Die-casting shops with cold-chamber machines of 250 to 400 t coat both die faces with release agent after every shot. By hand this is hot, uneven work that slows the cycle. They need an automatic die sprayer that stands on the fixed platen, lowers a spray head between the open die halves, coats both faces, blows them dry and withdraws. Dies vary in thickness and shape, so setters must be able to move the spray plane and aim each outlet. Air and surfaces are hot and wet with agent. The control cabinet is supplied separately. We expect to sell 300 a year.

| Need | Target or limit |
|---|---|
| Mounting | flat on the platen; two M20 bolts 160 mm apart, 30 mm behind its die-side face |
| Outlets when spraying | at least 530 mm below the mounting face |
| Outlets when parked | at least 180 mm above it |
| Die change | nothing in front of the platen face |
| Spray plane | settable by motor from 330 to 490 mm in front of the platen, within 60 s |
| Room taken across the open die | 300 mm |
| Outlets | 14 spray per die face, 12 blow-off; agent metered separately for each face |
| Parked to spraying | 2 s |
| Extra nozzle load | 5 kg |
| Height above mounting face; width | 1,400 mm; 700 mm |
| Mass | 220 kg, lifted by one hook |
| Electric supply | 380 V three-phase, 2 kW |
| Air; agent | 6 bar, G3/4; 6 bar, 10 mm hose |
| Power failure | head stays where it is |
| Works cost | €6,500 |

# The design

**Getting down between the dies**

The outlets must travel from 180 mm above the mounting face to 530 mm below it, and must leave the die free for the crane. A vertical mast gives the straightest path. But its head has to hang 330 to 490 mm in front of the platen, so it would block the die change unless a second fast axis pulled it back. A swinging arm rises and withdraws in one movement. A plain arm would tip the head through 90 degrees, so I use a parallelogram, which keeps it upright with one motor.

I swing the links from 75 degrees above level to 15 below. This lifts 1.22 times the link length. I want some outlets 60 mm longer than the rest, so the travel is 770 mm and the links need at least 630 mm. I take 715, which lifts 876 mm. The pivots on each side are 150 mm apart, and the line between them leans 32 degrees. The links' lines then stay at least 102 mm apart. With the pivots upright they would close to 39 mm at the top, where the same bearing play would tilt the head more than twice as far.

The arc costs room in the die. Below the mounting face, head and movement sweep about 245 mm, within the 300 allowed.

**One fast axis, one slow one**

The spray plane changes only with the die. A second servo would waste money, so the arm stands on a carriage driven by a 90 W gearmotor and a Tr20 x 4 screw. At 7.5 mm/s the 250 mm stroke takes 33 s. The screw gives 6 N m x 2π / 4 mm x 0.35, about 3 kN, and it locks itself. Carriage and arm weigh about 1.2 kN, and 177 N m of tilt over 124 mm between bushes adds 1.4 kN each way. At 0.15 that is at most 0.6 kN of friction, well below the screw's 3 kN.

Profile rails would run more stiffly, but at this speed four greased bronze bushes on two 35 mm hardened rods are enough. Their 0.08 mm of play over 154 mm gives about 0.5 mm at the head, a metre away. The worst tilting moment is 1,320 N m, from a hit on the lift's home buffer, as worked out below. With the carriage forward, each rod then carries about 450 N m at the worse bush: 107 MPa, where shaft steel yields above 300.

A stainless cover bridges the two end plates. The carriage closes round it as a frame of under plate, two side blocks and deck. The slots this leaves along the sides let some mist in, so the side strips have drain holes just above the base.

For the lift, the head weighs about 15 kg. With 5 kg of nozzles it needs 20 x 9.81 x 0.715 = 140 N m, and the links bring this to about 177. A 6 N m servo through a 121:1 cycloidal reducer could give 580 N m at 80 % efficiency. The reducer is rated at 412, so that becomes the drive's torque limit. Its own bearings carry the drive link, which saves a separate bearing housing. Motor and reducer stand in line across the machine. A right-angle drive would be narrower, but the width limit doesn't call for one.

The drive link is a 70 x 30 x 3 steel tube. Its section modulus is about 8,900 mm³, so 412 N m gives 46 MPa, the peak 115 MPa and the home buffer's 1,320 N m 148 MPa. S235 yields at 235; fatigue at the hub weld must still be worked out. The follower is 50 x 30. The three free pivots run on sealed 6205 bearings.

At 3,000 rpm the arm turns at 149 degrees a second and carries about 70 J. A cam on the hub passes three inductive switches: home, clear of the die, and in the die. The last 28 degrees are limited to 30 degrees a second, so the small front buffer meets only 2.8 J of the 4.2 J its pad takes. Behind home, a welded arm meets a 40 mm polyurethane buffer that takes the full 70 J in 15 mm. That is 9.4 kN at 140 mm, or 1,320 N m. This exceeds the 1,029 N m peak and stays open: a softer, longer buffer must take the 70 J in 20 mm, for 980 N m. Until then the reducer must be inspected after such a hit.

**Forty-seven outlets in a narrow head**

Each die face gets a row of 16 tubes, with 15 blow-off tubes between the rows. Soft 6 mm copper can be bent by hand to suit a die. Ball-jointed nozzles would aim more neatly, but 47 of them would cost more and widen the head. At 18 mm pitch no spanner fits, so the push-in fittings are screwed in with an Allen key through their bore, and the tubes follow by hand.

Three galleries in a milled aluminium manifold feed the rows. Above it, each spray row has an atomizer with its own needle valve. Air passes an 8 mm throat where the agent enters. A spring holds the agent shut with 149 N, against 30 N of agent pressure and up to 94 N of seal friction. Pilot air at 4.5 bar acts on the 32 mm piston, less its 8 mm stem, and lifts with 339 N against up to 218 N of spring and the same seals. That leaves 27 N on estimated friction, so full lift must be tested, with more pilot pressure if it sticks.

The long tubes are 470 mm. On the way down they pass the slide cover's front edge by 7 mm with the carriage at its rear switch, and by 3 mm on its bumpers. Each further millimetre of tube would take almost a millimetre of that.

Two stainless cheeks carry a box column, and the hoses run down inside it. Three air hoses, two agent hoses and two pilot tubes are clamped in a saddle on the follower and arch over the top pivot. I estimate a smallest bend of R85 for the air hoses, which allow R80.

The air valves sit on the carriage, close to the arm. The slide motor has its socket on the fixed base, so no internal cable crosses the slide.

**Building it**

At 300 a year I avoid casting tools. Plates are laser-cut, covers folded, and blocks sawn or milled. Pedestal and links are welded first, and their bearing seats are machined afterwards, so weld distortion doesn't reach the pivots. Reducer, motors, valves and fittings are catalogue parts.

The slide is built on the bench and dowelled to the base. Carriage, reducer, links and a leak-tested head follow, then valves, hoses and hoods. In service the manifold and atomizers come off with two tie bolts, and a single tube pulls out once the clamp strips are off and its fitting's release ring is pressed. The air regulator train is unscrewed from above and lifts off whole, once the valve box and its stand are off it.

**Check against the brief**

- Mounting: met, with slots for two M20 bolts at 160 mm.
- Spraying depth: met; short tubes reach 597 mm and long ones 657.
- Parked height: met, 219 mm under the long tubes.
- Die change: met with the carriage back, where the head stands 163 mm behind the platen face. With spray planes beyond about 460 mm, the setter must first run the carriage back.
- Spray plane: met, about 297 to 548 mm in 33 s. The slide has limit switches but no position reading, so it is set by eye.
- Room across the die: met, 245 mm with straight tubes; bent ones need checking for each die.
- Outlets and metering: met, 16 per face, 15 blow-off, one needle valve per face.
- Parked to spraying: about 1.6 s calculated, with the drive near its torque limit; to be tested.
- Nozzle load: met on torque, 177 N m against 412.
- Height and width: met, about 1,250 and 634 mm.
- Mass: estimated at 170 kg, to be weighed. The single lifting eye is rated for 250 kg at any slant; the machine hangs 12 degrees askew on it.
- Electric supply: to be measured. At the torque limit and full speed the lift takes 412 x 2.6 / 0.8 = 1.3 kW at the motor's shaft, before the losses of motor and drive. The cabinet must turn 380 V into the servo's 220 V.
- Air and agent: connections met; spray pattern to be tested at 6 bar.
- Heat and wet: not shown. The IP54 slide motor and bare steel lead screw need a trial in agent mist, the head's seals and plastics one beside a hot die.
- Power failure: a spring-applied brake must hold 177 / 121 = 1.5 N m at the motor; to be tested.
- Works cost: not costed; parts and hours must be priced against the €6,500. The single servo, plain slide, catalogue drives and absence of casting tools serve it.
- Hose life at R85: to be tested. The bend, only an estimate, must be measured and the arch widened if it is under R80.

design.py (build123d, millimetres) builds the pieces and their assembly, and ends with product, the parts list, where each made piece names the folder of its shop programs. Its other words: bodies: what moves as one, the first standing still; joins: how the copies of a body hold; joints: a tree, each at 0 in the pose drawn; holds_by: the pair that keeps a setting, or hand, or load; stops: copies that meet at the end of a range; loops: pins that close a linkage; couples: gears, screws, belts and cables; followers: pushed along until they touch; springs: their two ends; cables: drawn only; order: each copy with the way it comes from, and how far; show: about six seconds of the product at work; stands: false if it is held, hung or bolted down; mounted: what a wall, door or bench holds; edge: stands at a table's edge; yearly: how many are made in a year; spec: the ratings, loads, sizes and flows of such a product; drives: what moves each axis; tools: tool points with their payload; unit: two parts of one bought reducer or screw. Part 1 of 5:

FILE: design.py
"""Single-servo linkage die sprayer: a slide, a parallelogram arm and a spray head with copper tubes."""

import math
from functools import cache

from build123d import *


# ---------------------------------------------------------------- standards
# thread: major diameter, pitch, tap drill (ISO metric, and ISO 228 pipe threads)
THREADS = {"M3": (3, 0.5, 2.5), "M4": (4, 0.7, 3.3), "M5": (5, 0.8, 4.2), "M6": (6, 1, 5), "M8": (8, 1.25, 6.8), "M10": (10, 1.5, 8.5),
           "M12": (12, 1.75, 10.2), "M10x1": (10, 1, 9), "M12x1": (12, 1, 11), "M20x1": (20, 1, 19),
           "M16x1.5": (16, 1.5, 14.5), "M20x1.5": (20, 1.5, 18.5), "M25x1.5": (25, 1.5, 23.5), "G1/8": (9.73, 0.907, 8.8),
           "G1/4": (13.16, 1.337, 11.8), "G3/8": (16.66, 1.337, 15), "G1/2": (20.96, 1.814, 19), "G3/4": (26.44, 1.814, 24.5)}
CLEAR = {3: 3.4, 4: 4.5, 5: 5.5, 6: 6.6, 8: 9, 10: 11, 12: 13.5}  # clearance holes, ISO 273
HEAD_D = {3: 5.5, 4: 7, 5: 8.5, 6: 10, 8: 13, 10: 16, 12: 18}  # ISO 4762 heads
KEY_AF = {3: 2.5, 4: 3, 5: 4, 6: 5, 8: 6, 10: 8, 12: 10}
SINK_D = {4: 8, 6: 11, 8: 15, 10: 18, 12: 20}  # counterbores
PAN_HEAD, HEX_HEAD = {3: (5.6, 2.4), 4: (8, 3.1)}, {4: (7, 2.8), 8: (13, 5.3)}  # ISO 7045, ISO 4017: across, height
CLINCH_HOLE, CLINCH_BODY = {4: 5.4, 5: 6.4, 6: 8.7}, {4: (7.9, 2), 5: (8.7, 2), 6: (11, 4)}
HOSE_ENDS = {"G3/4": (14, 32), "G1/2": (13, 22), "G1/4": (8, 17), "G1/8": (7, 14)}  # thread length, across flats
# Braided rubber hose for 20 bar: 19 x 27 (supply); 13 x 22, which bends to R80 (air); 8 x 14 self-gripping, which bends to R75 (agent).
# Pilot air reaches its regulator in 8 x 14 braided PVC, which bends to R40, and goes on in 4 x 6 PU tube.
SUPPLY_HOSE, AIR_HOSE, AGENT_HOSE, PILOT_TUBE = 27, 22, 14, 6
SUPPLY_BARB, AIR_BARB, AGENT_BARB = (19, 36, 15), (13, 30, 10), (8, 24, 5)  # the hose's bore, length, the barb's bore
HOSE_HEX, CLAMP_AT = 8, 25
PINCH = {SUPPLY_HOSE: 0.5, AIR_HOSE: 0.5, AGENT_HOSE: 0.5, PILOT_TUBE: 0.25}  # how far a clamp or tie bites into a hose
TIE_W, TIE_T = 3.6, 1.2
CABLE_GLANDS = {16: (6, 18, 21, 19), 20: (7, 24, 24, 24), 25: (8, 29, 27, 30)}  # EN 62444: thread length, across flats, height, the nut's flats
GLAND_NUT_T, WASHER_T = 3, 1
SAFETY_WASHER_T = {8: 0.8, 10: 1}  # serrated, as wide as the screw's head
ELBOW_AXIS, ELBOW_REACH = 13, 21  # push-in elbow M5 for 6 mm tube
SHEET, BEND_R, SEAM = 1.5, 1.5, 0.2  # all covers
KNEE = SHEET + BEND_R  # outside radius of a bend
SEAT = 1  # depth of the seats that are milled into rolled plate

# ---------------------------------------------------------------- slide base
BASE_L, BASE_W, BASE_T, TONGUE, TONGUE_R = 500, 297, 20, 60, 10
SLOT_L, SLOT_W, SLOT_Y = 42, 24, 80  # for M20 bolts into the platen
END_T, END_H, END_CHAMFER, END_SEAT_W = 22, 119, 2, 23
END_XS = (-END_T / 2, -BASE_L + END_T / 2)
END_Z = BASE_T - SEAT
END_TOP = END_Z + END_H
END_SCREW_YS, END_DOWEL_YS = (-125, -45, 45, 125), (-85, 85)
BASE_DRAINS = [(x, a * 55) for x in (-80, -420) for a in (-1, 1)]
DOWEL_GRIP = 12  # in each of the two pieces
DOWEL_PLAY = 0.03  # a pair of dowels is pressed into one piece, and the other's holes are reamed over size
ROD_D, ROD_Y, ROD_Z, ROD_SEAT = 35, 106, 98, 35.03
SKIRT_Z, COVER_SCREW_Y = 78, 70
STRIP_Z, STRIP_H, STRIP_END_Z, STRIP_LOW_Z, STRIP_XS = 1, 48, 34, 11, (-70, -245, -420)
DRAIN_D, DRAIN_AT = 14, (-461, 27.5)
SCREW_BEARING = (15, 35, 11)  # 6202
CAP_D, CAP_FLATS, CAP_T, CAP_HOLES = 88, 58, 10, [(a * 27, b * 21) for a in (-1, 1) for b in (-1, 1)]
SPIGOT_D, SPIGOT_L, SPIGOT_BORE = 34.97, END_T - SCREW_BEARING[2], 28  # bears on the outer ring only
CAP_SPIGOT_L = SPIGOT_L - 0.2  # end float of the lead screw
LEAD_D, LEAD_PITCH, LEAD_END_D, LEAD_END = 20, 4, 12, 30  # Tr20 x 4
FRAME_90, MOUNT_L, MOUNT_BORE, MOUNT_WEB, MOUNT_SUNK = 90, 64, 40, 8, 18  # 90 mm gearmotor frame
GEARMOTOR_HOLES = [(a * 37, b * 37) for a in (-1, 1) for b in (-1, 1)]
GEARHEAD_L, GEARMOTOR_L, GEARMOTOR_SHAFT_D, GEARMOTOR_SHAFT_L = 60, 175, 15, 32
MOTOR_BOX_AT, MOTOR_BOX_L, MOTOR_BOX_H, MOTOR_BOX_REACH, MOTOR_BOX_ROOM = 105, 60, 50, 80, 32  # its terminal box, on the far side
COUPLING_D, COUPLING_L, COUPLING_SCREW, FLAT = 34, 42, 11, 1
COUPLING_X = -BASE_L - LEAD_END - 1
TAIL_L, TAIL_H, TAIL_TOP, TAIL_SCREWS = 259, 99, 48.5, [(20, 0), (46, 0)]  # cover of the slide motor
TAIL_VENT_D, TAIL_VENT_PITCH = 6, 14
DOG_D, DOG_L, DOG_X = 10, 38, -469

# ---------------------------------------------------------------- carriage
CAR_X, CAR_L, CAR_W = -260, 184, 356
UNDER_Z, UNDER_T, SIDE_T, SIDE_H = 53, 20, 20, 80
BLOCK_Z = UNDER_Z + UNDER_T - SEAT
DECK_Z, DECK_T, DECK_L = BLOCK_Z + SIDE_H - SEAT, 25, 312
DECK_TOP, DECK_FRONT = DECK_Z + DECK_T, CAR_X + CAR_L / 2
SIDE_Y, SIDE_BOLT_XS = (CAR_W - SIDE_T) / 2, (-75, -25, 25, 75)
SIDE_SPARE = [(x, z) for x in (10, 87) for z in (6, 54)]
NOTICE_L, NOTICE_H, NOTICE_T, NOTICE_AT, NOTICE_PITCH = 92, 40, 1, (-43, 21), 82  # greasing notice
BUSH_BLOCK_L, BUSH_BLOCK_W, BLOCK_H, BUSH_SEAT = 146, 70, 55, 42
BUSH_BLOCK_HOLES = [(a * 60, b * 28) for a in (-1, 1) for b in (-1, 1)]
BUSH_L, BUSH_FLANGE_D, BUSH_FLANGE_T, BUSH_D, BUSH_BORE = 30, 50, 4, 42.08, 35.14  # the bore closes to 35.08 when it is pressed in
NUT_BLOCK_L, NUT_BLOCK_W, NUT_D, NUT_FLANGE_D, NUT_FLANGE_T, NUT_PCD, NUT_SCREW_Y = 40, 64, 32, 50, 8, 41, 24
# Dowels locate the near bush block and the nut block. The far bush block takes its place from its rod, and is screwed down once both end plates are on.
BLOCK_DOWEL_D, BLOCK_DOWEL_GRIP, BUSH_BLOCK_DOWELS, NUT_BLOCK_DOWELS = 6, 8, [(44, -28), (-44, 28)], [(13, 24), (-13, -24)]
UNDER_SEATS = [(-CAR_W / 2, -69), (-34, 34), (69, CAR_W / 2)]  # from y to y
DECK_SEATS = [(-CAR_W / 2, -157), (157, CAR_W / 2)]
UNDER_TOOLING, DECK_TOOLING = [(a * 60, b * 52) for a in (-1, 1) for b in (-1, 1)], [(x, y) for x in (-440, -340) for y in (-15, 55)]
GREASE_X, NIPPLE_Y, RISER_Y, RISER_D = -43, 158, 14, 5  # grease ways
BUMPER_D, BUMPER_H, BUMPER_Y = 20, 20, 60  # behind the carriage
UNDER_REAR = CAR_X - CAR_L / 2
RELIEF_L, RELIEF_W = 12, BASE_W + 6  # in the under plate's front edge: the end plate enters it at the end of the stroke
SLIDE_RANGE = (END_T - BASE_L + BUMPER_H - UNDER_REAR, RELIEF_L - END_T - DECK_FRONT)
ANGLE_T, ANGLE_X, ANGLE_L, ANGLE_Z, ANGLE_H, ANGLE_W, ANGLE_CORNER = 3, -286, 324, 143, 33, 48, 16
ANGLE_SCREW_XS, ANGLE_SCREW_Z = (-299, -321), 164
SWITCH_L, SWITCH_W, SWITCH_H, SWITCH_XS, SWITCH_Y, SWITCH_PITCH = 62, 40, 36, (-412, -571), -204, 48
SWITCH_Z, LEVER_X, LEVER_L, ROLLER_D, GLAND_L = ANGLE_Z - SWITCH_H / 2, 45, 27, 17, 14
LEVER_LEANS = (0, 21)  # the rear switch's lever is clamped on its shaft leaning away from the dog
TEE_X, TEE_Y, TEE_H = -486, -208, 28
SHELF_T, SHELF_OUTLINE = 12, [(-310, -100), (-372, -100), (-372, -272), (-357, -272), (-310, -178)]
SHELF_SCREWS = [(-321, -146), (-321, -112)]
GUARD_X, GUARD_Y, GUARD_L, GUARD_H, GUARD_LIP, GUARD_SCREW_XS = -205, 45, 215, 200, 20, (-260, -390)
GUARD_FOOT, GUARD_FOOT_INSET, GUARD_FOOT_SCREWS = 40, 10, [(-235, 70), (-235, 150)]  # a straight driver passes the top edge

# ---------------------------------------------------------------- linkage (w runs from the links' middle plane toward -y)
A_X, A_Z, LINK_L, LINK_ANGLE, COUPLER_L, COUPLER_LEAN = -306, 357, 715, 73, 150, 32
LIFT_RANGE = (-2, 88)


def polar(r, angle, start=(0, 0)):
    return (start[0] + r * math.cos(math.radians(angle)), start[1] + r * math.sin(math.radians(angle)))


def ring(count, pcd, first=0):
    return [polar(pcd / 2, first + k * 360 / count) for k in range(count)]


COUPLER = polar(COUPLER_L, 90 + COUPLER_LEAN)
PIVOT_A = (A_X, A_Z)
PIVOT_B = polar(LINK_L, LINK_ANGLE, PIVOT_A)
PIVOT_C = polar(COUPLER_L, 90 + COUPLER_LEAN, PIVOT_B)
PIVOT_D = polar(COUPLER_L, 90 + COUPLER_LEAN, PIVOT_A)
DRIVE_W, FOLLOWER_W, LINK_T, LINK_WALL, LINK_R = 70, 50, 30, 3, 5
DRIVE_ENDS, FOLLOWER_ENDS = (57, LINK_L - 6), (23, LINK_L - 23)  # where the coped tubes end
PIVOT_BEARING = (25, 52, 15)  # 6205
BOSS_D, BOSS_BORE, BOSS_SEAT, TOP_BOSS_L, ROOT_BOSS_L = 64, 46, 51.98, 96, 50  # the seats are 52 N7
SHOULDER_D, SPACER_T, SPACER_BORE = 31, 2, 25.1
PIVOT_CAP_D, PIVOT_CAP_T = 46, 9
CHEEK_T, CHEEK_R, CHEEK_BORE = 5, 33, 25.02
CHEEK_W = TOP_BOSS_L / 2 + SPACER_T
PIN_END = CHEEK_W + CHEEK_T - 0.5  # the cap clamps the cheek, not the pin
TAB_AT, TAB_W, TAB_T, TAB_END, TAB_FACE = 583, 24, 6, 95, 13
SADDLE_AT, SADDLE_D, SADDLE_LIP, SADDLE_SCREWS = 73, 28, 5, [(13, -7), (13, 7)]
# Saddle and cap clamp the seven lines side by side, in the order in which they enter the head, so that none crosses another in the arch
SADDLE_CAP_Y, SADDLE_CAP_L, SADDLE_CAP_D, SADDLE_CAP_SCREWS = 64, 140, 20, (-64, 64)
AIR_LANES, AGENT_LANES, PILOT_LANES = (-32, 0, 32), (-52, 52), (-16, 16)  # from the cap's middle
# Below the saddle the agent hoses and pilot tubes are tied into one bundle, which stands off the follower in a bow.
BUNDLE_AGENT, BUNDLE_PILOT = [[(back, a * d / 2) for a in (-1, 1)] for back, d in ((0, AGENT_HOSE), (-9.2, PILOT_TUBE))]  # behind, across
BOW_CROWN, BOW_R, BOW_TIES = (262, 158), 330, range(-27, 34, 10)  # along and behind the follower; degrees from the crown

# ---------------------------------------------------------------- pedestal and lift drive
HOOD_LEAN, HOOD_R, HOOD_TOP, HOOD_BOTTOM, HOOD_CHAMFER, HOOD_FACE = 20, 109, 108, -132, 30, 274
HOOD_SCREW_VS = (-57, 73)
NOTCH_V, NOTCH_W, NOTCH_H = -95, 30, 24  # way out for the signal cables
PED_W0, PED_T = 37, 25
PED_W1, PED_R = PED_W0 + PED_T, HOOD_R - SHEET
TENON_XS, TENON_L, TENON_H, TENON_PLAY = (-10, 105), 30, 15, 0.3  # they locate the pedestal in the carriage plate for welding
EYE_X, EYE_SEAT, EYE_NOTCH_LEAN, TOOLING_HOLES = -50, 206, 7, [(62, -122), (-45, -150)]  # from pivot A
GUSSET_X, GUSSET_T, GUSSET_W, GUSSET_H, GUSSET_NOSE = -222, 12, 62, 58, 5
STOP_X, STOP_W, STOP_T, STOP_Z0, STOP_Z1, STOP_REACH, STOP_SCREW_ZS = -181, 26, 12, 190, 253, 56, (203, 226)
BUFFER_D, BUFFER_BASE, BUFFER_H = 28, 17, 30
# RV-40E type reducer and 110 mm servo
RV_D, RV_FLANGE_T, RV_PILOT, RV_BACK_PILOT, RV_BACK, RV_FACE, RV_PCD, RV_SCREWS = 190, 24, 160, 145, 107, 42, 175, 16
RV_OUT_D, RV_OUT_PCD, RV_OUT_PILOT, RV_OUT_TAP, RV_RATIO, PINION_W = 130, 78, 50, 22, 121, 55
RV_SEAT, RV_SEAT_D = PED_W1 - SEAT, RV_D + 2
RV_W = RV_SEAT + RV_FLANGE_T
RV_HOLES, RV_OUT_HOLES, RV_DOWEL = ring(RV_SCREWS, RV_PCD, 180 / RV_SCREWS), ring(6, RV_OUT_PCD, 30), polar(RV_OUT_PCD / 2, 180)
SERVO_W, SERVO_FRAME, SERVO_L, SERVO_PILOT, SERVO_FLANGE_T, SERVO_SHAFT_D, SERVO_SHAFT_L = 140, 110, 290, 95, 12, 19, 55
SERVO_HOLES, SERVO_PLUGS = ring(4, 130, 45), ((22, 190), (-24, 262))  # power and brake, encoder
SERVO_PLUG_V, SERVO_PLUG_L, KEY = 76, 30, (6, 32)
SERVO_PLUG_SWIVELS = (60, 0)  # degrees off the motor's axis, toward the hood's front: the power conduit passes the adapter's rim
ADAPTER_D, ADAPTER_FLANGE_T, SEAL = 158, 15, (35, 52, 7)
HUB_D, HUB_BACK, HUB_NECK_D, HUB_STEP = 130, -22, 100, 27
HUB_SPIGOT_D = RV_OUT_PILOT - 0.15  # its play lets the dowel find its hole in the reducer
HUB_RING_D, HUB_GROOVE_W, FILL_Z = 55, 2.5, 33  # the grease stays in behind an O-ring
CAM_T, CAM_R, CAM_FROM, CAM_TO, CAM_HOLES = 6, 125, 227, 297, ring(3, 114, 60)
HOME_UNTIL, CLEAR_UNTIL, IN_DIE_FROM = 4, 29, 60  # the lifts at which the cam's edges pass the three switches
SENSOR_R, SENSOR_ANGLES, SENSOR_L, SENSOR_GAP = 113, (CAM_TO - HOME_UNTIL, CAM_TO - CLEAR_UNTIL, CAM_FROM - IN_DIE_FROM), 50, 2
# An arm on the drive hub meets the home buffer if the lift overruns home: 630 N/mm takes the 70 J of full speed in 15 mm, with 1320 N m on the reducer.
HOME_STOP_T, HOME_STOP_H, HOME_BUFFER_D, HOME_BUFFER_H, HOME_BUFFER_R, HOME_OVERRUN = 20, 66, 40, 40, 140, 1
STOP_ARM_T, STOP_ARM_L, STOP_ARM_TIP = 25, 160, 24
STOP_ARM_FACE = GUSSET_X - HOME_STOP_T / 2 - HOME_BUFFER_H - A_X
AXLE_FLANGE_D, AXLE_FLANGE_T, AXLE_PILOT, AXLE_HOLES = 74, 12, 30, ring(4, 56, 45)
AXLE_SEAT, AXLE_SEAT_D = PED_W0 + SEAT, AXLE_FLANGE_D + 2
COVER_R, COVER_TOP, COVER_BOTTOM, COVER_FACE, COVER_RIM, COVER_SCREW_R, HOOD_WINDOW = 64, 56, -100, 448, 80, 72, 60
COVER_SCREWS = [(0, COVER_TOP + COVER_SCREW_R)] + [(a * COVER_SCREW_R, v) for a in (-1, 1) for v in (COVER_TOP, -83)]
VENT_D, VENTS = 7, [(0, 0)] + ring(6, 41) + ring(12, 82)
CONDUIT_D, CLIP_REACH, CLIP_T = 15, 16, 1.6

# ---------------------------------------------------------------- head (from the middle of the manifold's underside)
HEAD_OUT, HEAD_DROP = 70, 368  # from pivot B
MAN_W, MAN_L, MAN_T, GASKET_T, GASKET_GAP = 82, 292, 25, 1, 0.85
LID_Z, LID_T = MAN_T + GASKET_GAP, 25
ATOM_Z, ATOM_H = LID_Z + LID_T, 51
PLATE_Z, PLATE_T = ATOM_Z + ATOM_H, 26
FLANGE_Z, FLANGE_T, FLANGE_L = PLATE_Z + PLATE_T, 4, 164
COLUMN_Z, COLUMN_H, COLUMN_X, COLUMN_Y, COLUMN_WALL, COLUMN_R = FLANGE_Z + FLANGE_T, 248, 62, 100, 3, 4
COLUMN_TOP = COLUMN_Z + COLUMN_H
CHEEK_LOW, CHEEK_HIGH, CHEEK_HALF = -153, -11, 33  # from pivot B
CHEEK_SCREWS = [(HEAD_OUT + a * 16, z) for a in (-1, 1) for z in (-140, -27)]
WINDOW_L, WINDOW_W, ARM_WINDOWS, FOOT_WINDOWS = 38, 27, (-49, 50, 104), (-56, -110)
GUIDE_LIP, GUIDE_PLUG, GUIDE_PLAY, GUIDE_SCREW, GUIDE_SCREW_X = 3, 16, 0.3, 8, 4
GUIDE_AIR, GUIDE_AGENT, GUIDE_PILOT = [(-12, -28), (0, 0), (-12, 28)], [(16.5, -35), (16.5, 35)], [(-19.5, -7.5), (-19.5, 7.5)]
PILOT_HOLE_D, PILOT_HOLE_Z, HOSE_LEAD_IN = 20, 45, 1
ARCH_TIE_AT, ARCH_TIE_LEAN, ARCH_PILOT = (-20, 21, 115), (21, 21), [(-12, -7.5), (-12, 7.5)]  # from the hose guide; back and across; the pilot tubes in it
COLUMN_DRAIN_D, COLUMN_DRAIN_Z = 5, 7
ROW_X, TUBE_PITCH, ROW_COUNT, LONG_REACH = 20, 18, 16, 50
OUTER_YS = [TUBE_PITCH * (k - (ROW_COUNT - 1) / 2) for k in range(ROW_COUNT)]
MIDDLE_YS = [y + TUBE_PITCH / 2 for y in OUTER_YS[:-1]]
TUBES = [(x, y) for x, ys in ((-ROW_X, OUTER_YS), (0, MIDDLE_YS), (ROW_X, OUTER_YS)) for y in ys]
TUBE_D, TUBE_WALL, TUBE_SHORT, TUBE_SEAT = 6, 1, 410, 9
FITTING_AF, FITTING_L, FITTING_RING, FITTING_THREAD, FITTING_KEY = 12, 11, 1.5, 7, 4  # push-in fitting: body, release ring, thread, and the hexagon socket inside
FITTING_SINK_D, FITTING_SUNK = 14.5, 5  # its body stands in a counterbore
GRAB_D, GRAB_T, GRAB_Z, GRAB_TEETH, GRAB_BITE = 9, 0.25, 7, 6, 0.1  # its grab ring, whose teeth the tube bends aside
TUBE_LONG = 470
GALLERY_W, GALLERY_DEPTH, GALLERY_L = 11, 12, 281
BOLT_X, FLANGE_BOLT_Y = 33, 71
TIE_BOLTS, FLANGE_BOLTS = [[(a * BOLT_X, a * turn * FLANGE_BOLT_Y) for a in (-1, 1)] for turn in (-1, 1)]  # the far front one leaves room for a knob
LID_BOLTS, LID_SCREWS = [[(a * x, b * y) for a in (-1, 1) for b in (-1, 1)] for x, y in ((35, 135), (BOLT_X, TUBE_PITCH))]
CROSS_WAY_Y, FEED_Y = 87, 5 * TUBE_PITCH  # the mist lands between two tubes
SHIELD_T, SHIELD_KNEE, SHIELD_LOW, SHIELD_FOOT, SHIELD_BOLT_X, SHIELD_BOLT_Z = 3, 24, -3, 50, 25, 38
CLAMP_Z, CLAMP_T, CLAMP_L, CLAMP_W, CLAMP_GAP, CLAMP_SCREW_YS = -141, 8, 284, 66, 0.6, (-126, 0, 126)
PLATE_L, PLATE_NECK, PLATE_FILLET = 244, 56, 7
PLATE_SPARE, PLATE_SPARE_Z, PLATE_END_SPARE = [(MAN_W / 2, -16), (PLATE_NECK / 2, -99)], 6, (18, -PLATE_L / 2, 19)
AIR_X, AGENT_X, WAY_Z, WAY_END, AIR_PORT_Y, AGENT_PORT = -12, 7, 10, 33, 28, (12, 34)  # ways in the adapter plate
ATOM_X, ATOM_YS, ATOM_W, ATOM_BACK, ATOM_FRONT = -7, (-84, 84), 42, -51, 29
ATOM_CAP_T, ATOM_CAP_HOLES, ATOM_DOWELS = 12, [(a * 16, b * 16) for a in (-1, 1) for b in (-1, 1)], [(-13, 18), (13, 18)]
AIR_BORE, AIR_RING, AGENT_BORE, AGENT_RING, RING_DEPTH = 12, 18, 4, 10, 1.5  # O-ring seats
CYLINDER_D, CYLINDER_END, STEM_D, SEAT_Y, ORIFICE_D, PILOT_Y = 32, -32, 8, -9, 3, -35
THROAT_D, THROAT_L = 8, 16  # the air passes the orifice at the speed of sound and at about 2 bar, well under the agent's 5 to 6
WEEP_D, WEEP_AT = 2, 14  # a leak between the stem's two rings runs out through the piston and the cap's vents, not into the pilot air
ATOM_VENTS = ring(4, 29)
NEEDLE_Y, NEEDLE_Z, AGENT_INLET_X = -13, 35, 10
NEEDLE_SEAT, NEEDLE_PITCH, NEEDLE_TURNS = 14, 0.5, (-6, 2)  # from shut to wide open
PISTON_LIFT, PISTON_NOSE, PISTON_HEAD, PISTON_BACK, SPRING_POCKET = 3, 6.5, 26, 29, 9  # from its tip; the spring bears on its back
# The spring shuts with 149 N against 30 N of agent and up to 94 N of dry rings; 4.5 bar of pilot air lifts with 339 N against 218 N and the rings.
SPRING_D, SPRING_WIRE, SPRING_COILS, SPRING_FREE = 18, 2.5, 4, 28.5
SPRING_L = SEAT_Y - PISTON_BACK - ATOM_BACK + SPRING_POCKET
BLOW_PIPE_SEAT = 3

# ---------------------------------------------------------------- valves
PIPE_Y, PIPE_Z, AGENT_Y, AGENT_Z, BLOCK_W, BLOCK_FRONT, BLOCK_TOP = -322, 231, -290, 192, 54, -350, 256
OUTLET_X, OUTLET_L, REGULATOR_L, INLET_L, INLET_H = -452, 220, 82, 195, 50
MAKE_UP = 1  # between the faces at each taper nipple, which is turned on until its part stands upright
REGULATOR_X = OUTLET_X - (BLOCK_W + REGULATOR_L) / 2 - MAKE_UP
INLET_X = 2 * REGULATOR_X - OUTLET_X
STAND_SCREW_Y = -168
OUTLET_SCREWS, STAND_BOLTS = [[(OUTLET_X + a * 20, y) for a in (-1, 1)] for y in (-141, STAND_SCREW_Y)]  # from above, so that the air train comes off whole
AGENT_OUT_YS, PILOT_OUT_Y = (-235, -205), -214
STRAINER_L, AGENT_PIPE_L, BALL_VALVE_L, BALL_VALVE_MALE, NIPPLE_L = 108, 140, 43, 9, 28
GAUGE_D, GAUGE_NECK, GAUGE_DEPTH, GAUGE_BOSS = 40, 5, 18, 22
BAR_Y, BAR_H, BAR_X0, BAR_X1, VALVE_XS, VALVE_H = 110, 45, -474, -255, (-390, -335, -280), 100
BAR_SCREWS = [(x, BAR_Y + a * 20) for x in (-420, -307) for a in (-1, 1)]
BAR_Z = DECK_TOP + BAR_H / 2
BOX_X, BOX_Y, BOX_Z, BOX_W, BOX_H, BOX_D = -597, -195, 403, 220, 208, 82
BOX_RETURN, BOX_SIDE_RETURN = 17, 12  # the lips on top and floor and on the sides, which seat the gasket
BOX_LID_PLAY, BOX_LID_RIM, CORNER_LAP = 1, 12, 1.3
LID_GASKET_T, LID_GASKET_GAP = 3, 2
BOX_LID_SCREWS = [(a * 100, b * 94) for a in (-1, 1) for b in (-1, 1)]
BOX_SCREWS = [(x, y) for x in (-3, 88) for y in (-78, -20)]
TERMINAL_AT, TERMINAL_POLES, TERMINAL_PITCH, TERMINAL_SCREWS, TERMINAL_FOOT = (38, -52), 12, 8, 108, 4
ISLAND_AT, ISLAND_PITCH, ISLAND_SCREWS, ISLAND_VALVES, ISLAND_FOOT = (-10, 47), 19, 112, 5, 5
ISLAND_PORTS = [(ISLAND_PITCH * (k - (ISLAND_VALVES - 1) / 2), -6) for k in range(ISLAND_VALVES)]
ISLAND_W, ISLAND_EXHAUST, ISLAND_HOLE = 42, (-1.5 * ISLAND_PITCH, 10), 14  # the valves breathe out through the back wall
ISLAND_Z = SHEET + GASKET_GAP
SOCKETS = [(-48, -70), (-83, -70), (-48, -36), (-83, -36)]  # servo power, brake, encoder, control
EARTH_AT, LUG_T, LUG_L, LOCK_WASHER_T = (-30, -53), 0.8, 16, 0.5
ENCODER_ENTRY, SENSOR_ENTRY, LOOP_ENTRY, SERVO_ENTRY, SENSOR_LEADS = (82, 18), (80, 56), (-78, 2), (-72, 46), ring(3, 6.4, 90)
BACK_SHELL_L = 26
BREATHER_D, BREATHER_AT = 5, (0, 20)  # in the floor: it drains the box, and a leak of pilot air can't press on the lid
SMALL_REG_W, SMALL_REG_Z, SMALL_REG_SCREWS, SMALL_REG_GAUGE, SMALL_REG_FOOT = 50, 19, (-14, 14), 58, 30
STAND_T, STAND_FOOT, STAND_TOP, STAND_NECK_X = 6, 42, 400, -490
STAND_SCREWS, STAND_SLOT = [(INLET_X + a * 19, STAND_SCREW_Y) for a in (-1, 1)], 4  # the slots take up what the two nipples leave

# ---------------------------------------------------------------- frames and helpers
X, Y, Z, NX, NY, NZ = (1, 0, 0), (0, 1, 0), (0, 0, 1), (-1, 0, 0), (0, -1, 0), (0, 0, -1)
UP, DOWN = (Align.CENTER, Align.CENTER, Align.MIN), (Align.CENTER, Align.CENTER, Align.MAX)


def at(point, way=Z, x=None):
    """A place whose z axis points along way."""
    return Location(Plane(origin=point, x_dir=x, z_dir=way))


def side(pivot, angle=0):
    """The frame of a part that lies in the arm's plane: z toward -y, x turned up by angle."""
    return at((pivot[0], 0, pivot[1]), NY, X) * Rot(0, 0, angle)


def on(points, z, way=Z):
    return [at((x, y, z), way) for x, y in points]


PEDESTAL, HOOD = side(PIVOT_A), side(PIVOT_A, HOOD_LEAN)
DRIVE, FOLLOWER = side(PIVOT_A, LINK_ANGLE), side(PIVOT_D, LINK_ANGLE)
HEAD = Pos(PIVOT_B[0] + HEAD_OUT, 0, PIVOT_B[1] - HEAD_DROP)
BOX = at((BOX_X, BOX_Y, BOX_Z), NY, X)


def leaned(u, v):
    """A point of the hood's frame in the pedestal's."""
    return polar(v, HOOD_LEAN + 90, polar(u, HOOD_LEAN))


HOLE_TABLE = []  # as on a drawing: place, diameter, depth, and what follows the drill (a thread's name or a reamer's size) with its depth


def sink(places, d, depth):
    with Locations(*places):
        Cylinder(d / 2, depth, align=DOWN, mode=Mode.SUBTRACT)


def drill(places, d, depth, then=None, length=0, pointed=False):
    """Where two ways meet, the drill's point is drawn too."""
    sink(places, d, depth)
    if pointed:
        with Locations(*[place * Pos(0, 0, -depth) for place in places]):
            Cone(0, d / 2, 0.3 * d, align=DOWN, mode=Mode.SUBTRACT)
    HOLE_TABLE.extend((place, d, depth, then, length, pointed) for place in places)


def ream(places, d, depth, play=0):
    """A blind dowel hole; the step at its end stops the dowel."""
    sink(places, d + play, depth)
    drill(places, d - 0.2, depth + 1.5, d + play, depth)


def tap(places, thread, depth, drilled=None, pointed=False):
    """A tapped hole, drilled three pitches deeper unless drilled says how far."""
    major, pitch, core = THREADS[thread]
    sink(places, major, depth)
    drill(places, core, drilled or depth + 3 * pitch, thread, depth, pointed)


def tap_through(places, thread, depth):
    tap(places, thread, depth, depth)


def counterbore(places, size, depth, sunk):
    drill(places, CLEAR[size], depth)
    drill(places, SINK_D[size], sunk)


def mill_seats(bands, z, length, x=0):
    """Flat seats along x in the face at z, each from y to y."""
    for y0, y1 in bands:
        with Locations((x, (y0 + y1) / 2, z)):
            Box(length, y1 - y0, 2 * SEAT, mode=Mode.SUBTRACT)


def lead_in(places, d, size=0.5):
    with Locations(*places):
        Cone(d / 2, d / 2 + size, size, align=DOWN, mode=Mode.SUBTRACT)


def half_section(points):
    """The (radius, z) outline of a turned piece."""
    with BuildSketch(Plane.XZ) as section:
        Polygon(*points, align=None)
    return section.sketch


def hexagon(across, z=0):
    with BuildSketch(Plane.XY.offset(z)) as outline:
        RegularPolygon(across / 2, 6, major_radius=False, rotation=30)
    return outline.sketch


def arch(radius, top, bottom, z=0):
    """A round-topped outline: the circle's centre lies at y = top."""
    with BuildSketch(Plane.XY.offset(z)) as outline:
        with BuildLine():
            Polyline((-radius, top), (-radius, bottom), (radius, bottom), (radius, top))
            ThreePointArc((radius, top), (0, top + radius), (-radius, top))
        make_face()
    return outline.sketch


def bent(plane, start, heading, thickness, runs):
    """The section of a bent sheet. Its outside runs from start by lengths and (angle, inside radius) turns to the left."""
    with BuildSketch(plane) as section:
        with BuildLine():
            Line(start, polar(thickness, heading + 90, start))
            for run in runs:
                if isinstance(run, tuple):
                    angle, radius = run
                    centre = polar(radius + thickness, heading + 90, start)
                    for r in (radius, radius + thickness):
                        CenterArc(centre, r, heading - 90, angle)
                    heading += angle
                    start = polar(radius + thickness, heading - 90, centre)
                else:
                    for edge in (start, polar(thickness, heading + 90, start)):
                        Line(edge, polar(run, heading, edge))
                    start = polar(run, heading, start)
            Line(start, polar(thickness, heading + 90, start))
        make_face()
    return section.sketch


def mirrored(half):
    """The outline of a piece that is alike at both ends, from the points of its upper half."""
    return half + [(r, -z) for r, z in reversed(half)]


SQUARE = (90, BEND_R)


# ================================================================ slide base
@cache
def make_base_plate():
    with BuildPart() as plate:
        with BuildSketch() as outline:
            with Locations((TONGUE, 0)):
                Rectangle(BASE_L + TONGUE, BASE_W, align=(Align.MAX, Align.CENTER))
            fillet(outline.vertices().group_by(Axis.X)[-1], TONGUE_R)
            with Locations((TONGUE / 2, -SLOT_Y), (TONGUE / 2, SLOT_Y)):
                SlotOverall(SLOT_L, SLOT_W, rotation=90, mode=Mode.SUBTRACT)
        extrude(amount=BASE_T)
        for x in END_XS:
            mill_seats([(-BASE_W / 2, BASE_W / 2)], BASE_T, END_SEAT_W, x)
        counterbore(on([(x, y) for x in END_XS for y in END_SCREW_YS], 0, NZ), 10, BASE_T, 11)
        drill(on(BASE_DRAINS, BASE_T), CLEAR[8], BASE_T)  # let dripped agent out
        ream(on([(x, y) for x in END_XS for y in END_DOWEL_YS], END_Z), 8, DOWEL_GRIP)
        for way in (-1, 1):
            tap([at((x, way * BASE_W / 2, STRIP_LOW_Z), (0, way, 0)) for x in STRIP_XS], "M5", 11)
    return plate.part


@cache
def make_end_plate():
    axis, middle = ROD_Z - END_Z, END_T / 2
    with BuildPart() as plate:
        with BuildSketch() as outline:
            Rectangle(BASE_W, END_H, align=(Align.CENTER, Align.MIN))
            chamfer(outline.vertices().group_by(Axis.Y)[-1], END_CHAMFER)  # room for the cover's bends
        extrude(amount=END_T)
        for points, d in (([(-ROD_Y, axis), (ROD_Y, axis)], ROD_SEAT), ([(0, axis)], SCREW_BEARING[1])):
            drill(on(points, END_T), d, END_T)
            lead_in(on(points, END_T) + on(points, 0, NZ), d)
        tap_through(on([(x, axis + y) for x, y in CAP_HOLES], END_T), "M6", END_T)
        tap([at((y, 0, middle), NY) for y in END_SCREW_YS], "M10", 19)
        ream([at((y, 0, middle), NY) for y in END_DOWEL_YS], 8, DOWEL_GRIP + 0.5, DOWEL_PLAY)
        tap_through([at((a * ROD_Y, END_H, middle), Y) for a in (-1, 1)], "M8", END_H - axis)  # set screws for the rods
        tap([at((a * COVER_SCREW_Y, END_H, middle), Y) for a in (-1, 1)], "M5", 12)
        tap([at((a * BASE_W / 2, z - END_Z, middle), (a, 0, 0)) for a in (-1, 1) for z in (ROD_Z, STRIP_END_Z)], "M5", 12)
    return plate.part


ROD_PROFILE = mirrored([(0, BASE_L / 2), (ROD_D / 2 - 1, BASE_L / 2), (ROD_D / 2, BASE_L / 2 - 1)])


@cache
def make_guide_rod():
    with BuildPart() as rod:
        revolve(half_section(ROD_PROFILE), Axis.Z)
    return rod.part


BEARING_CAP_PROFILE = [(0, CAP_T), (CAP_D / 2 - 2, CAP_T), (CAP_D / 2, CAP_T - 2), (CAP_D / 2, 0), (SPIGOT_D / 2, 0), (SPIGOT_D / 2, 0.5 - CAP_SPIGOT_L),
                       (SPIGOT_D / 2 - 0.5, -CAP_SPIGOT_L), (SPIGOT_BORE / 2, -CAP_SPIGOT_L), (SPIGOT_BORE / 2, 3 - CAP_SPIGOT_L), (0, 3 - CAP_SPIGOT_L)]


@cache
def make_bearing_cap():
    with BuildPart() as cap:
        revolve(half_section(BEARING_CAP_PROFILE), Axis.Z)
        Box(CAP_D + 2, CAP_FLATS, 4 * CAP_T, mode=Mode.INTERSECT)
        drill(on(CAP_HOLES, CAP_T), CLEAR[6], CAP_T)
    return cap.part


@cache
def make_motor_mount():
    with BuildPart() as mount:
        Box(FRAME_90, FRAME_90, MOUNT_L, align=UP)
        Cylinder(SPIGOT_D / 2, SPIGOT_L, align=DOWN)
        chamfer(mount.faces().sort_by(Axis.Z)[0].edges(), 0.5)
        drill(on([(0, 0)], MOUNT_L), MOUNT_BORE, MOUNT_L - MOUNT_WEB)  # the gearhead's pilot, and room for the coupling
        lead_in(on([(0, 0)], MOUNT_L), MOUNT_BORE)
        drill(on([(0, 0)], MOUNT_L), SPIGOT_BORE, MOUNT_L + SPIGOT_L)
        drill(on(CAP_HOLES, MOUNT_L), SINK_D[6], MOUNT_SUNK)
        drill(on(CAP_HOLES, 0, NZ), CLEAR[6], MOUNT_L - MOUNT_SUNK)
        tap(on(GEARMOTOR_HOLES, MOUNT_L), "M8", 18)
        drill([at((0, FRAME_90 / 2, -BASE_L - COUPLING_X + a * COUPLING_SCREW), Y) for a in (-1, 1)], 9, FRAME_90 / 2)  # key way to the set screws
        tap([at((a * FRAME_90 / 2, y, z), (a, 0, 0)) for a in (-1, 1) for z, y in TAIL_SCREWS], "M5", 11)
    return mount.part


@cache
def make_slide_cover():
    half, skirt = BASE_W / 2 + SHEET, END_TOP + SHEET - SKIRT_Z - KNEE
    with BuildPart() as cover:
        extrude(bent(Plane.YZ, (half, SKIRT_Z - END_TOP), 90, SHEET, [skirt, SQUARE, 2 * (half - KNEE), SQUARE, skirt]), BASE_L, dir=NX)
        drill(on([(x, a * COVER_SCREW_Y) for x in END_XS for a in (-1, 1)], SHEET), CLEAR[5], SHEET)
        drill([at((x, half, ROD_Z - END_TOP), Y) for x in END_XS], CLEAR[5], 2 * half)
        drill([at((DOG_X, -half, ROD_Z - END_TOP), NY)], CLINCH_HOLE[5], SHEET)
    return cover.part


STRIP_HOLES = [(x, STRIP_END_Z) for x in END_XS] + [(x, STRIP_LOW_Z) for x in STRIP_XS]


@cache
def make_side_strip():
    with BuildPart() as strip:
        with BuildSketch():
            with Locations((0, STRIP_Z)):
                Rectangle(BASE_L, STRIP_H, align=(Align.MAX, Align.MIN))
            with Locations(*STRIP_HOLES):
                Circle(CLEAR[5] / 2, mode=Mode.SUBTRACT)
            with Locations(DRAIN_AT):
                Circle(DRAIN_D / 2, mode=Mode.SUBTRACT)
        extrude(amount=SHEET)
    return strip.part


@cache
def make_slide_motor_cover():
    half, leg = FRAME_90 / 2 + SHEET, TAIL_H - KNEE
    with BuildPart() as cover:
        extrude(bent(Plane.YZ.offset(-1), (half, TAIL_TOP - TAIL_H), 90, SHEET, [leg, SQUARE, 2 * (half - KNEE), SQUARE, leg]), TAIL_L - KNEE, dir=NX)
        extrude(bent(Plane.XZ, (-TAIL_L + KNEE + 1, TAIL_TOP), 180, SHEET, [2, SQUARE, leg]), half - KNEE, both=True)
        drill([at((-x, half, z), Y) for x, z in TAIL_SCREWS], CLEAR[5], 2 * half)
        with Locations((-MOUNT_L - MOTOR_BOX_AT, half, MOTOR_BOX_H / 2 + 2)):
            Box(MOTOR_BOX_L + 4, 4 * SHEET, TAIL_H, align=DOWN, mode=Mode.SUBTRACT)  # over the motor's terminal box
        with BuildSketch(Plane.YZ.offset(-TAIL_L - 1)):
            with GridLocations(TAIL_VENT_PITCH, TAIL_VENT_PITCH, 5, 5):
                Circle(TAIL_VENT_D / 2)  # air for the motor's fan
        extrude(amount=SHEET, mode=Mode.SUBTRACT)
    return cover.part


DOG_PROFILE = [(CLEAR[5] / 2, DOG_L), (DOG_D / 2 - 0.5, DOG_L), (DOG_D / 2, DOG_L - 0.5), (DOG_D / 2, 0), (CLEAR[5] / 2, 0)]


@cache
def make_switch_dog():
    with BuildPart() as dog:
        revolve(half_section(DOG_PROFILE), Axis.Z)
    return dog.part


# ================================================================ carriage
SIDE_BOLTS = [(x, a * SIDE_Y) for a in (-1, 1) for x in SIDE_BOLT_XS]
BLOCK_SCREWS = [(x, a * ROD_Y + y) for a in (-1, 1) for x, y in BUSH_BLOCK_HOLES] + [(0, a * NUT_SCREW_Y) for a in (-1, 1)]
BLOCK_DOWELS = [(x, y - ROD_Y) for x, y in BUSH_BLOCK_DOWELS] + NUT_BLOCK_DOWELS


@cache
def make_under_plate():
    middle = UNDER_T / 2
    with BuildPart() as plate:
        Box(CAR_L, CAR_W, UNDER_T, align=UP)
        with Locations((CAR_L / 2, 0)):
            Box(2 * RELIEF_L, RELIEF_W, UNDER_T, align=UP, mode=Mode.SUBTRACT)
        mill_seats(UNDER_SEATS, UNDER_T, CAR_L)
        drill(on(SIDE_BOLTS, UNDER_T), CLEAR[10], UNDER_T)
        drill(on(BLOCK_SCREWS + UNDER_TOOLING, UNDER_T), CLEAR[8], UNDER_T)
        ream(on(BLOCK_DOWELS, UNDER_T - SEAT), BLOCK_DOWEL_D, BLOCK_DOWEL_GRIP)
        tap([at((-CAR_L / 2, a * BUMPER_Y, middle), NX) for a in (-1, 1)], "M6", 13)
        # grease goes from each nipple through a cross way and up into the bush block
        tap([at((-CAR_L / 2, a * NIPPLE_Y, middle), NX) for a in (-1, 1)], "M6", 8, CAR_L / 2 + GREASE_X)
        tap([at((GREASE_X, a * CAR_W / 2, middle), (0, a, 0)) for a in (-1, 1)], "G1/8", 10, CAR_W / 2 - ROD_Y - RISER_Y + 3)
        drill(on([(GREASE_X, a * (ROD_Y + RISER_Y)) for a in (-1, 1)], UNDER_T), RISER_D, middle)
    return plate.part


NOTICE_HOLES = [(NOTICE_AT[0] + a * NOTICE_PITCH / 2, NOTICE_AT[1]) for a in (-1, 1)]


@cache
def make_side_block():
    with BuildPart() as block:
        Box(CAR_L, SIDE_T, SIDE_H, align=UP)
        drill(on([(x, 0) for x in SIDE_BOLT_XS], SIDE_H), CLEAR[10], SIDE_H)
        tap([at((x, -SIDE_T / 2, z), NY) for x, z in NOTICE_HOLES + SIDE_SPARE], "M3", 7)
    return block.part


@cache
def make_notice_plate():
    with BuildPart() as plate:
        with BuildSketch():
            RectangleRounded(NOTICE_L, NOTICE_H, 3)
            with GridLocations(NOTICE_PITCH, 1, 2, 1):
                Circle(CLEAR[3] / 2, mode=Mode.SUBTRACT)
        extrude(amount=NOTICE_T)
    return plate.part


@cache
def make_bush_block():
    ends = [at((a * BUSH_BLOCK_L / 2, 0, ROD_Z - BLOCK_Z), (a, 0, 0)) for a in (-1, 1)]
    with BuildPart() as block:
        Box(BUSH_BLOCK_L, BUSH_BLOCK_W, BLOCK_H, align=UP)
        drill(ends[:1], BUSH_SEAT, BUSH_BLOCK_L)  # the room between the bushes holds grease
        lead_in(ends, BUSH_SEAT, 1)
        tap(on(BUSH_BLOCK_HOLES, 0, NZ), "M8", 18)
        ream(on(BUSH_BLOCK_DOWELS, 0, NZ), BLOCK_DOWEL_D, BLOCK_DOWEL_GRIP + 0.5, DOWEL_PLAY)
        drill(on([(GREASE_X, a * RISER_Y) for a in (-1, 1)], 0, NZ), RISER_D, 15)
    return block.part


BUSH_PROFILE = [(BUSH_BORE / 2 + 0.5, BUSH_FLANGE_T), (BUSH_FLANGE_D / 2, BUSH_FLANGE_T), (BUSH_FLANGE_D / 2, 0), (BUSH_D / 2, 0), (BUSH_D / 2, BUSH_FLANGE_T - BUSH_L + 1),
                (BUSH_D / 2 - 0.5, BUSH_FLANGE_T - BUSH_L), (BUSH_BORE / 2 + 0.5, BUSH_FLANGE_T - BUSH_L), (BUSH_BORE / 2, BUSH_FLANGE_T - BUSH_L + 0.5), (BUSH_BORE / 2, BUSH_FLANGE_T - 0.5)]


@cache
def make_bush():
    with BuildPart() as bush:
        revolve(half_section(BUSH_PROFILE), Axis.Z)
    return bush.part


@cache
def make_nut_block():
    face = at((NUT_BLOCK_L / 2, 0, ROD_Z - BLOCK_Z), X, Y)
    with BuildPart() as block:
        Box(NUT_BLOCK_L, NUT_BLOCK_W, BLOCK_H, align=UP)
        drill([face], NUT_D + 0.05, NUT_BLOCK_L)
        lead_in([face], NUT_D + 0.05)
        tap([face * p for p in on(ring(4, NUT_PCD, 45), 0)], "M5", 11)
        tap(on([(0, a * NUT_SCREW_Y) for a in (-1, 1)], 0, NZ), "M8", 18)
        ream(on(NUT_BLOCK_DOWELS, 0, NZ), BLOCK_DOWEL_D, BLOCK_DOWEL_GRIP + 0.5, DOWEL_PLAY)
    return block.part


def on_deck(points):
    return [(x - CAR_X, y) for x, y in points]


@cache
def make_carriage_plate():
    with BuildPart() as plate:
        with Locations((CAR_L / 2, 0)):
            Box(DECK_L, CAR_W, DECK_T, align=(Align.MAX, Align.CENTER, Align.MIN))
        mill_seats(DECK_SEATS, 0, DECK_L, (CAR_L - DECK_L) / 2)
        with Locations(*on_deck([(A_X + x, -PED_W0 - PED_T / 2) for x in TENON_XS])):
            Box(TENON_L + 2 * TENON_PLAY, PED_T + 2 * TENON_PLAY, DECK_T, align=UP, mode=Mode.SUBTRACT)
        tap(on(SIDE_BOLTS, SEAT, NZ), "M10", 14)
        drill(on(on_deck(DECK_TOOLING), DECK_T), CLEAR[8], DECK_T)
        tap(on(on_deck(OUTLET_SCREWS + STAND_BOLTS), DECK_T), "M6", 16)
        tap(on(on_deck(SHELF_SCREWS), DECK_T), "M8", 16)
        tap(on(on_deck(BAR_SCREWS + GUARD_FOOT_SCREWS), DECK_T), "M6", 15)
        tap([at((x - CAR_X, -CAR_W / 2, ANGLE_SCREW_Z - DECK_Z), NY) for x in ANGLE_SCREW_XS], "M8", 16)
        tap([at((x - CAR_X, CAR_W / 2, ANGLE_SCREW_Z - DECK_Z), Y) for x in GUARD_SCREW_XS], "M6", 13)
    return plate.part


SENSORS = [polar(SENSOR_R, angle) for angle in SENSOR_ANGLES]
STOP_SCREWS = [(STOP_X - A_X, z - A_Z) for z in STOP_SCREW_ZS]
AXLE_SCREWS = [(COUPLER[0] + x, COUPLER[1] + y) for x, y in AXLE_HOLES]


def hood_screws(radius):
    return [at((a * radius, v, PED_W0 + PED_T / 2), (a, 0, 0)) for a in (-1, 1) for v in HOOD_SCREW_VS]

@cache
def make_pedestal():
    lean, foot, front = math.radians(HOOD_LEAN), DECK_TOP - A_Z, DECK_FRONT - A_X
    heel = (-(PED_R + foot * math.sin(lean)) / math.cos(lean), foot)
    knee = (front, (PED_R - front * math.cos(lean)) / math.sin(lean))
    with BuildPart() as pedestal:
        with BuildSketch(Plane.XY.offset(PED_W0)):
            with BuildLine():
                Polyline(leaned(-PED_R, HOOD_TOP), heel, (front, foot), knee, leaned(PED_R, HOOD_TOP))
                ThreePointArc(leaned(PED_R, HOOD_TOP), leaned(0, HOOD_TOP + PED_R), leaned(-PED_R, HOOD_TOP))
            make_face()
            with Locations(*[(x, foot) for x in TENON_XS]):
                Rectangle(TENON_L, 2 * TENON_H)
            with Locations((0, EYE_SEAT)):
                Rectangle(4 * PED_R, 20, align=(Align.CENTER, Align.MIN), mode=Mode.SUBTRACT)  # seat of the lifting eye
        extrude(amount=PED_T)
        sink(on([(0, 0)], PED_W1), RV_SEAT_D, SEAT)
        sink(on([(0, 0)], PED_W1), RV_PILOT, PED_T)  # the reducer's 160 h7 pilot
        lead_in(on([(0, 0)], RV_SEAT), RV_PILOT, 1)
        sink(on([COUPLER], PED_W0, NZ), AXLE_SEAT_D, SEAT)
        drill(on([COUPLER], PED_W1), AXLE_PILOT, PED_T)
        drill(on(AXLE_SCREWS + TOOLING_HOLES, PED_W1), CLEAR[8], PED_T)
        tap(on([leaned(u, v) for u, v in RV_HOLES], RV_SEAT), "M8", 18, 21)
        tap_through(on(STOP_SCREWS, PED_W1), "M8", PED_T)
        tap_through(on(SENSORS, PED_W1), "M12x1", PED_T)
        tap([Rot(0, 0, HOOD_LEAN) * p for p in hood_screws(PED_R)], "M5", 11)
        tap([at((EYE_X, EYE_SEAT, PED_W0 + PED_T / 2), Y)], "M10", 20)
    return pedestal.part


@cache
def make_gusset():
    with BuildPart() as gusset:
        with BuildSketch():
            Polygon((0, GUSSET_NOSE), (GUSSET_NOSE, 0), (GUSSET_W, 0), (GUSSET_W, GUSSET_NOSE), (GUSSET_NOSE, GUSSET_H), (0, GUSSET_H), align=None)
        extrude(amount=GUSSET_T / 2, both=True)
    return gusset.part


@cache
def make_buffer_bracket():
    height = STOP_Z1 - STOP_Z0
    with BuildPart() as bracket:
        with BuildSketch() as outline:
            Polygon((0, 0), (0, -height), (STOP_T, -height), (STOP_T, -STOP_T), (STOP_REACH, -STOP_T), (STOP_REACH, 0), align=None)
            fillet(outline.vertices().sort_by_distance((STOP_T, -STOP_T, 0))[0], 6.5)
        extrude(amount=STOP_W / 2, both=True)
        drill([at((STOP_T, z - STOP_Z1, 0), X) for z in STOP_SCREW_ZS], CLEAR[8], STOP_T)
        tap_through([at((PED_W0, 0, 0), Y)], "M8", STOP_T)
    return bracket.part


@cache
def make_home_stop():  # carries the home buffer, and braces the pedestal's far side
    with BuildPart() as stop:
        with BuildSketch():
            Polygon((0, GUSSET_NOSE), (GUSSET_NOSE, 0), (GUSSET_W, 0), (GUSSET_W, HOME_STOP_H), (0, HOME_STOP_H), align=None)
        extrude(amount=HOME_STOP_T / 2, both=True)
        tap_through(on([(PED_W0, A_Z - HOME_BUFFER_R - DECK_TOP)], HOME_STOP_T / 2), "M8", HOME_STOP_T)
    return stop.part


SWITCH_SCREWS = [(x + a * SWITCH_PITCH / 2, SWITCH_Y) for x in SWITCH_XS for a in (-1, 1)] + [(TEE_X, TEE_Y)]


@cache
def make_switch_angle():
    knee = 2 * ANGLE_T
    with BuildPart() as angle:
        extrude(bent(Plane.YZ, (-ANGLE_W, 0), 0, ANGLE_T, [ANGLE_W - knee, (90, ANGLE_T), ANGLE_H - knee]), ANGLE_L, dir=NX)
        chamfer(angle.edges().filter_by(Axis.Z).group_by(Axis.Y)[0].sort_by(Axis.X)[-1], ANGLE_CORNER)
        drill([at((x - ANGLE_X, 0, ANGLE_SCREW_Z - ANGLE_Z), Y) for x in ANGLE_SCREW_XS], CLEAR[8], ANGLE_T)
        drill(on([(x - ANGLE_X, y + CAR_W / 2) for x, y in SWITCH_SCREWS], ANGLE_T), CLEAR[5], ANGLE_T)
    return angle.part


@cache
def make_shelf():
    with BuildPart() as shelf:
        with BuildSketch():
            Polygon(*on_deck(SHELF_OUTLINE), align=None)
        extrude(amount=SHELF_T)
        drill(on(on_deck(SHELF_SCREWS), SHELF_T), CLEAR[8], SHELF_T)
    return shelf.part


@cache
def make_hose_guard():
    width, foot = CAR_W / 2 + SHEET - GUARD_Y, DECK_T
    with BuildPart() as guard:
        extrude(bent(Plane.XY.offset(KNEE), (-GUARD_LIP, 0), 0, SHEET, [GUARD_LIP - KNEE, SQUARE, width - 2 * KNEE, SQUARE, GUARD_L - KNEE]), GUARD_H - 2 * KNEE, dir=Z)
        extrude(bent(Plane.XZ.offset(-KNEE - 1), (0, GUARD_H - KNEE), 90, SHEET, [SQUARE, GUARD_LIP - KNEE]), width - 2 * (KNEE + 1), dir=Y)  # the top edge is folded over
        extrude(bent(Plane.XZ.offset(-GUARD_FOOT_INSET), (-GUARD_FOOT, 0), 0, SHEET, [GUARD_FOOT - KNEE, SQUARE]), width - 2 * GUARD_FOOT_INSET, dir=Y)
        drill(on([(x - GUARD_X, y - GUARD_Y) for x, y in GUARD_FOOT_SCREWS], SHEET), CLEAR[6], SHEET)
        with Locations((-GUARD_L, width, KNEE)):
            Box(GUARD_L - 4 * KNEE, SHEET, foot, align=(Align.MIN, Align.MAX, Align.MAX))  # reaches down the carriage plate's edge
        drill([at((x - GUARD_X, width, ANGLE_SCREW_Z - DECK_TOP), Y) for x in GUARD_SCREW_XS], CLEAR[6], SHEET)
    return guard.part


# ================================================================ lift drive and hoods
ADAPTER_L = SERVO_W - RV_W
ADAPTER_PROFILE = [(SERVO_PILOT / 2 + 0.5, ADAPTER_L), (ADAPTER_D / 2 - 1, ADAPTER_L), (ADAPTER_D / 2, ADAPTER_L - 1), (ADAPTER_D / 2, ADAPTER_FLANGE_T), (RV_D / 2 - 1, ADAPTER_FLANGE_T),
                   (RV_D / 2, ADAPTER_FLANGE_T - 1), (RV_D / 2, 0), (RV_BACK_PILOT / 2 + 2.8, 0), (RV_BACK_PILOT / 2 + 2.8, RING_DEPTH), (RV_BACK_PILOT / 2 + 0.3, RING_DEPTH),
                   (RV_BACK_PILOT / 2, RING_DEPTH + 0.3), (RV_BACK_PILOT / 2, RV_BACK - RV_W + 2), (22, RV_BACK - RV_W + 2), (22, ADAPTER_L - 14), (SEAL[1] / 2, ADAPTER_L - 14),
                   (SEAL[1] / 2, ADAPTER_L - 7), (SEAL[1] / 2 + 0.5, ADAPTER_L - 6), (SERVO_PILOT / 2, ADAPTER_L - 6), (SERVO_PILOT / 2, ADAPTER_L - 0.5)]

FILL_PORT = at((0, ADAPTER_D / 2, FILL_Z), Y)


@cache
def make_motor_adapter():
    with BuildPart() as adapter:
        revolve(half_section(ADAPTER_PROFILE), Axis.Z)
        drill(on(RV_HOLES, ADAPTER_FLANGE_T), CLEAR[8], ADAPTER_FLANGE_T)
        tap(on(SERVO_HOLES, ADAPTER_L), "M8", 21)  # the servo's 110 flange: 95 pilot, four holes on 130
        tap([FILL_PORT], "G1/8", 10, ADAPTER_D / 2 - 20)  # grease goes in here
    return adapter.part


HOOD_CUT = HOOD_CHAMFER * math.sin(math.radians(60))  # height of the chamfer under the hood's front


@cache
def make_hood_face():
    with BuildPart() as face:
        with BuildSketch() as outline:
            add(arch(HOOD_R, HOOD_TOP, HOOD_BOTTOM))
            Polygon((HOOD_R - HOOD_CHAMFER / 2, HOOD_BOTTOM), (HOOD_R, HOOD_BOTTOM), (HOOD_R, HOOD_BOTTOM + HOOD_CUT), align=None, mode=Mode.SUBTRACT)
            fillet(outline.vertices().filter_by_position(Axis.Y, HOOD_BOTTOM - 1, 0).filter_by_position(Axis.X, 0, HOOD_R + 1), KNEE)
            add(arch(HOOD_WINDOW, COVER_TOP, -HOOD_WINDOW), mode=Mode.SUBTRACT)  # passes over the servo and its plugs
            with Locations(*COVER_SCREWS):
                Circle(CLINCH_HOLE[5] / 2, mode=Mode.SUBTRACT)
        extrude(amount=-SHEET)
    return face.part


@cache
def make_hood_wrapper():
    sharp, blunt = KNEE * math.tan(math.radians(30)), KNEE * math.tan(math.radians(15))
    start = -HOOD_R + SHEET + SEAM
    runs = [HOOD_R - HOOD_CHAMFER / 2 - start - sharp, (60, BEND_R), HOOD_CHAMFER - sharp - blunt, (30, BEND_R),
            HOOD_TOP - HOOD_BOTTOM - HOOD_CUT - blunt, (180, PED_R), HOOD_TOP - HOOD_BOTTOM]
    with BuildPart() as wrapper:
        extrude(bent(Plane.XY.offset(PED_W0), (start, HOOD_BOTTOM), 0, SHEET, runs), HOOD_FACE - SHEET - PED_W0, dir=Z)
        with Locations((start - 0.1, HOOD_BOTTOM - 1, 0)):
            Box(2 * HOOD_R, HOOD_CUT + 5, PED_W1 + 1, align=Align.MIN, mode=Mode.SUBTRACT)  # the floor ends at the pedestal
        with Locations((HOOD_R - 46, HOOD_BOTTOM - 1, 0)):
            Box(26, 4, PED_W1 + 24, align=Align.MIN, mode=Mode.SUBTRACT)  # way out for the conduit
        with Locations((-HOOD_R, NOTCH_V, 0)):
            Box(4 * SHEET, NOTCH_W, PED_W1 + NOTCH_H, align=UP, mode=Mode.SUBTRACT)
        with Locations(Rot(0, 0, -HOOD_LEAN) * Pos(EYE_X, EYE_SEAT, 0) * Rot(0, 0, EYE_NOTCH_LEAN)):
            Box(30, 30, PED_W1 + 3, align=UP, mode=Mode.SUBTRACT)  # round the lifting eye
        drill(hood_screws(HOOD_R), CLEAR[5], SHEET)
    return wrapper.part


@cache
def make_motor_cover_flange():
    with BuildPart() as flange:
        with BuildSketch():
            add(arch(COVER_RIM, COVER_TOP, COVER_BOTTOM))
            add(arch(COVER_R - SHEET, COVER_TOP, COVER_BOTTOM), mode=Mode.SUBTRACT)
            with Locations(*COVER_SCREWS):
                Circle(CLEAR[5] / 2, mode=Mode.SUBTRACT)
        extrude(amount=SHEET)
    return flange.part


COVER_L = COVER_FACE - HOOD_FACE - 2 * SHEET


@cache
def make_motor_cover_wrapper():
    start = -COVER_R + SHEET + SEAM
    runs = [COVER_R - KNEE - start, SQUARE, COVER_TOP - COVER_BOTTOM - KNEE, (180, COVER_R - SHEET), COVER_TOP - COVER_BOTTOM]
    with BuildPart() as wrapper:
        extrude(bent(Plane.XY, (start, COVER_BOTTOM), 0, SHEET, runs), COVER_L, dir=Z)
        drill([at((u, COVER_BOTTOM, COVER_L / 2 + w), NY) for u, w in VENTS], VENT_D, SHEET)
    return wrapper.part
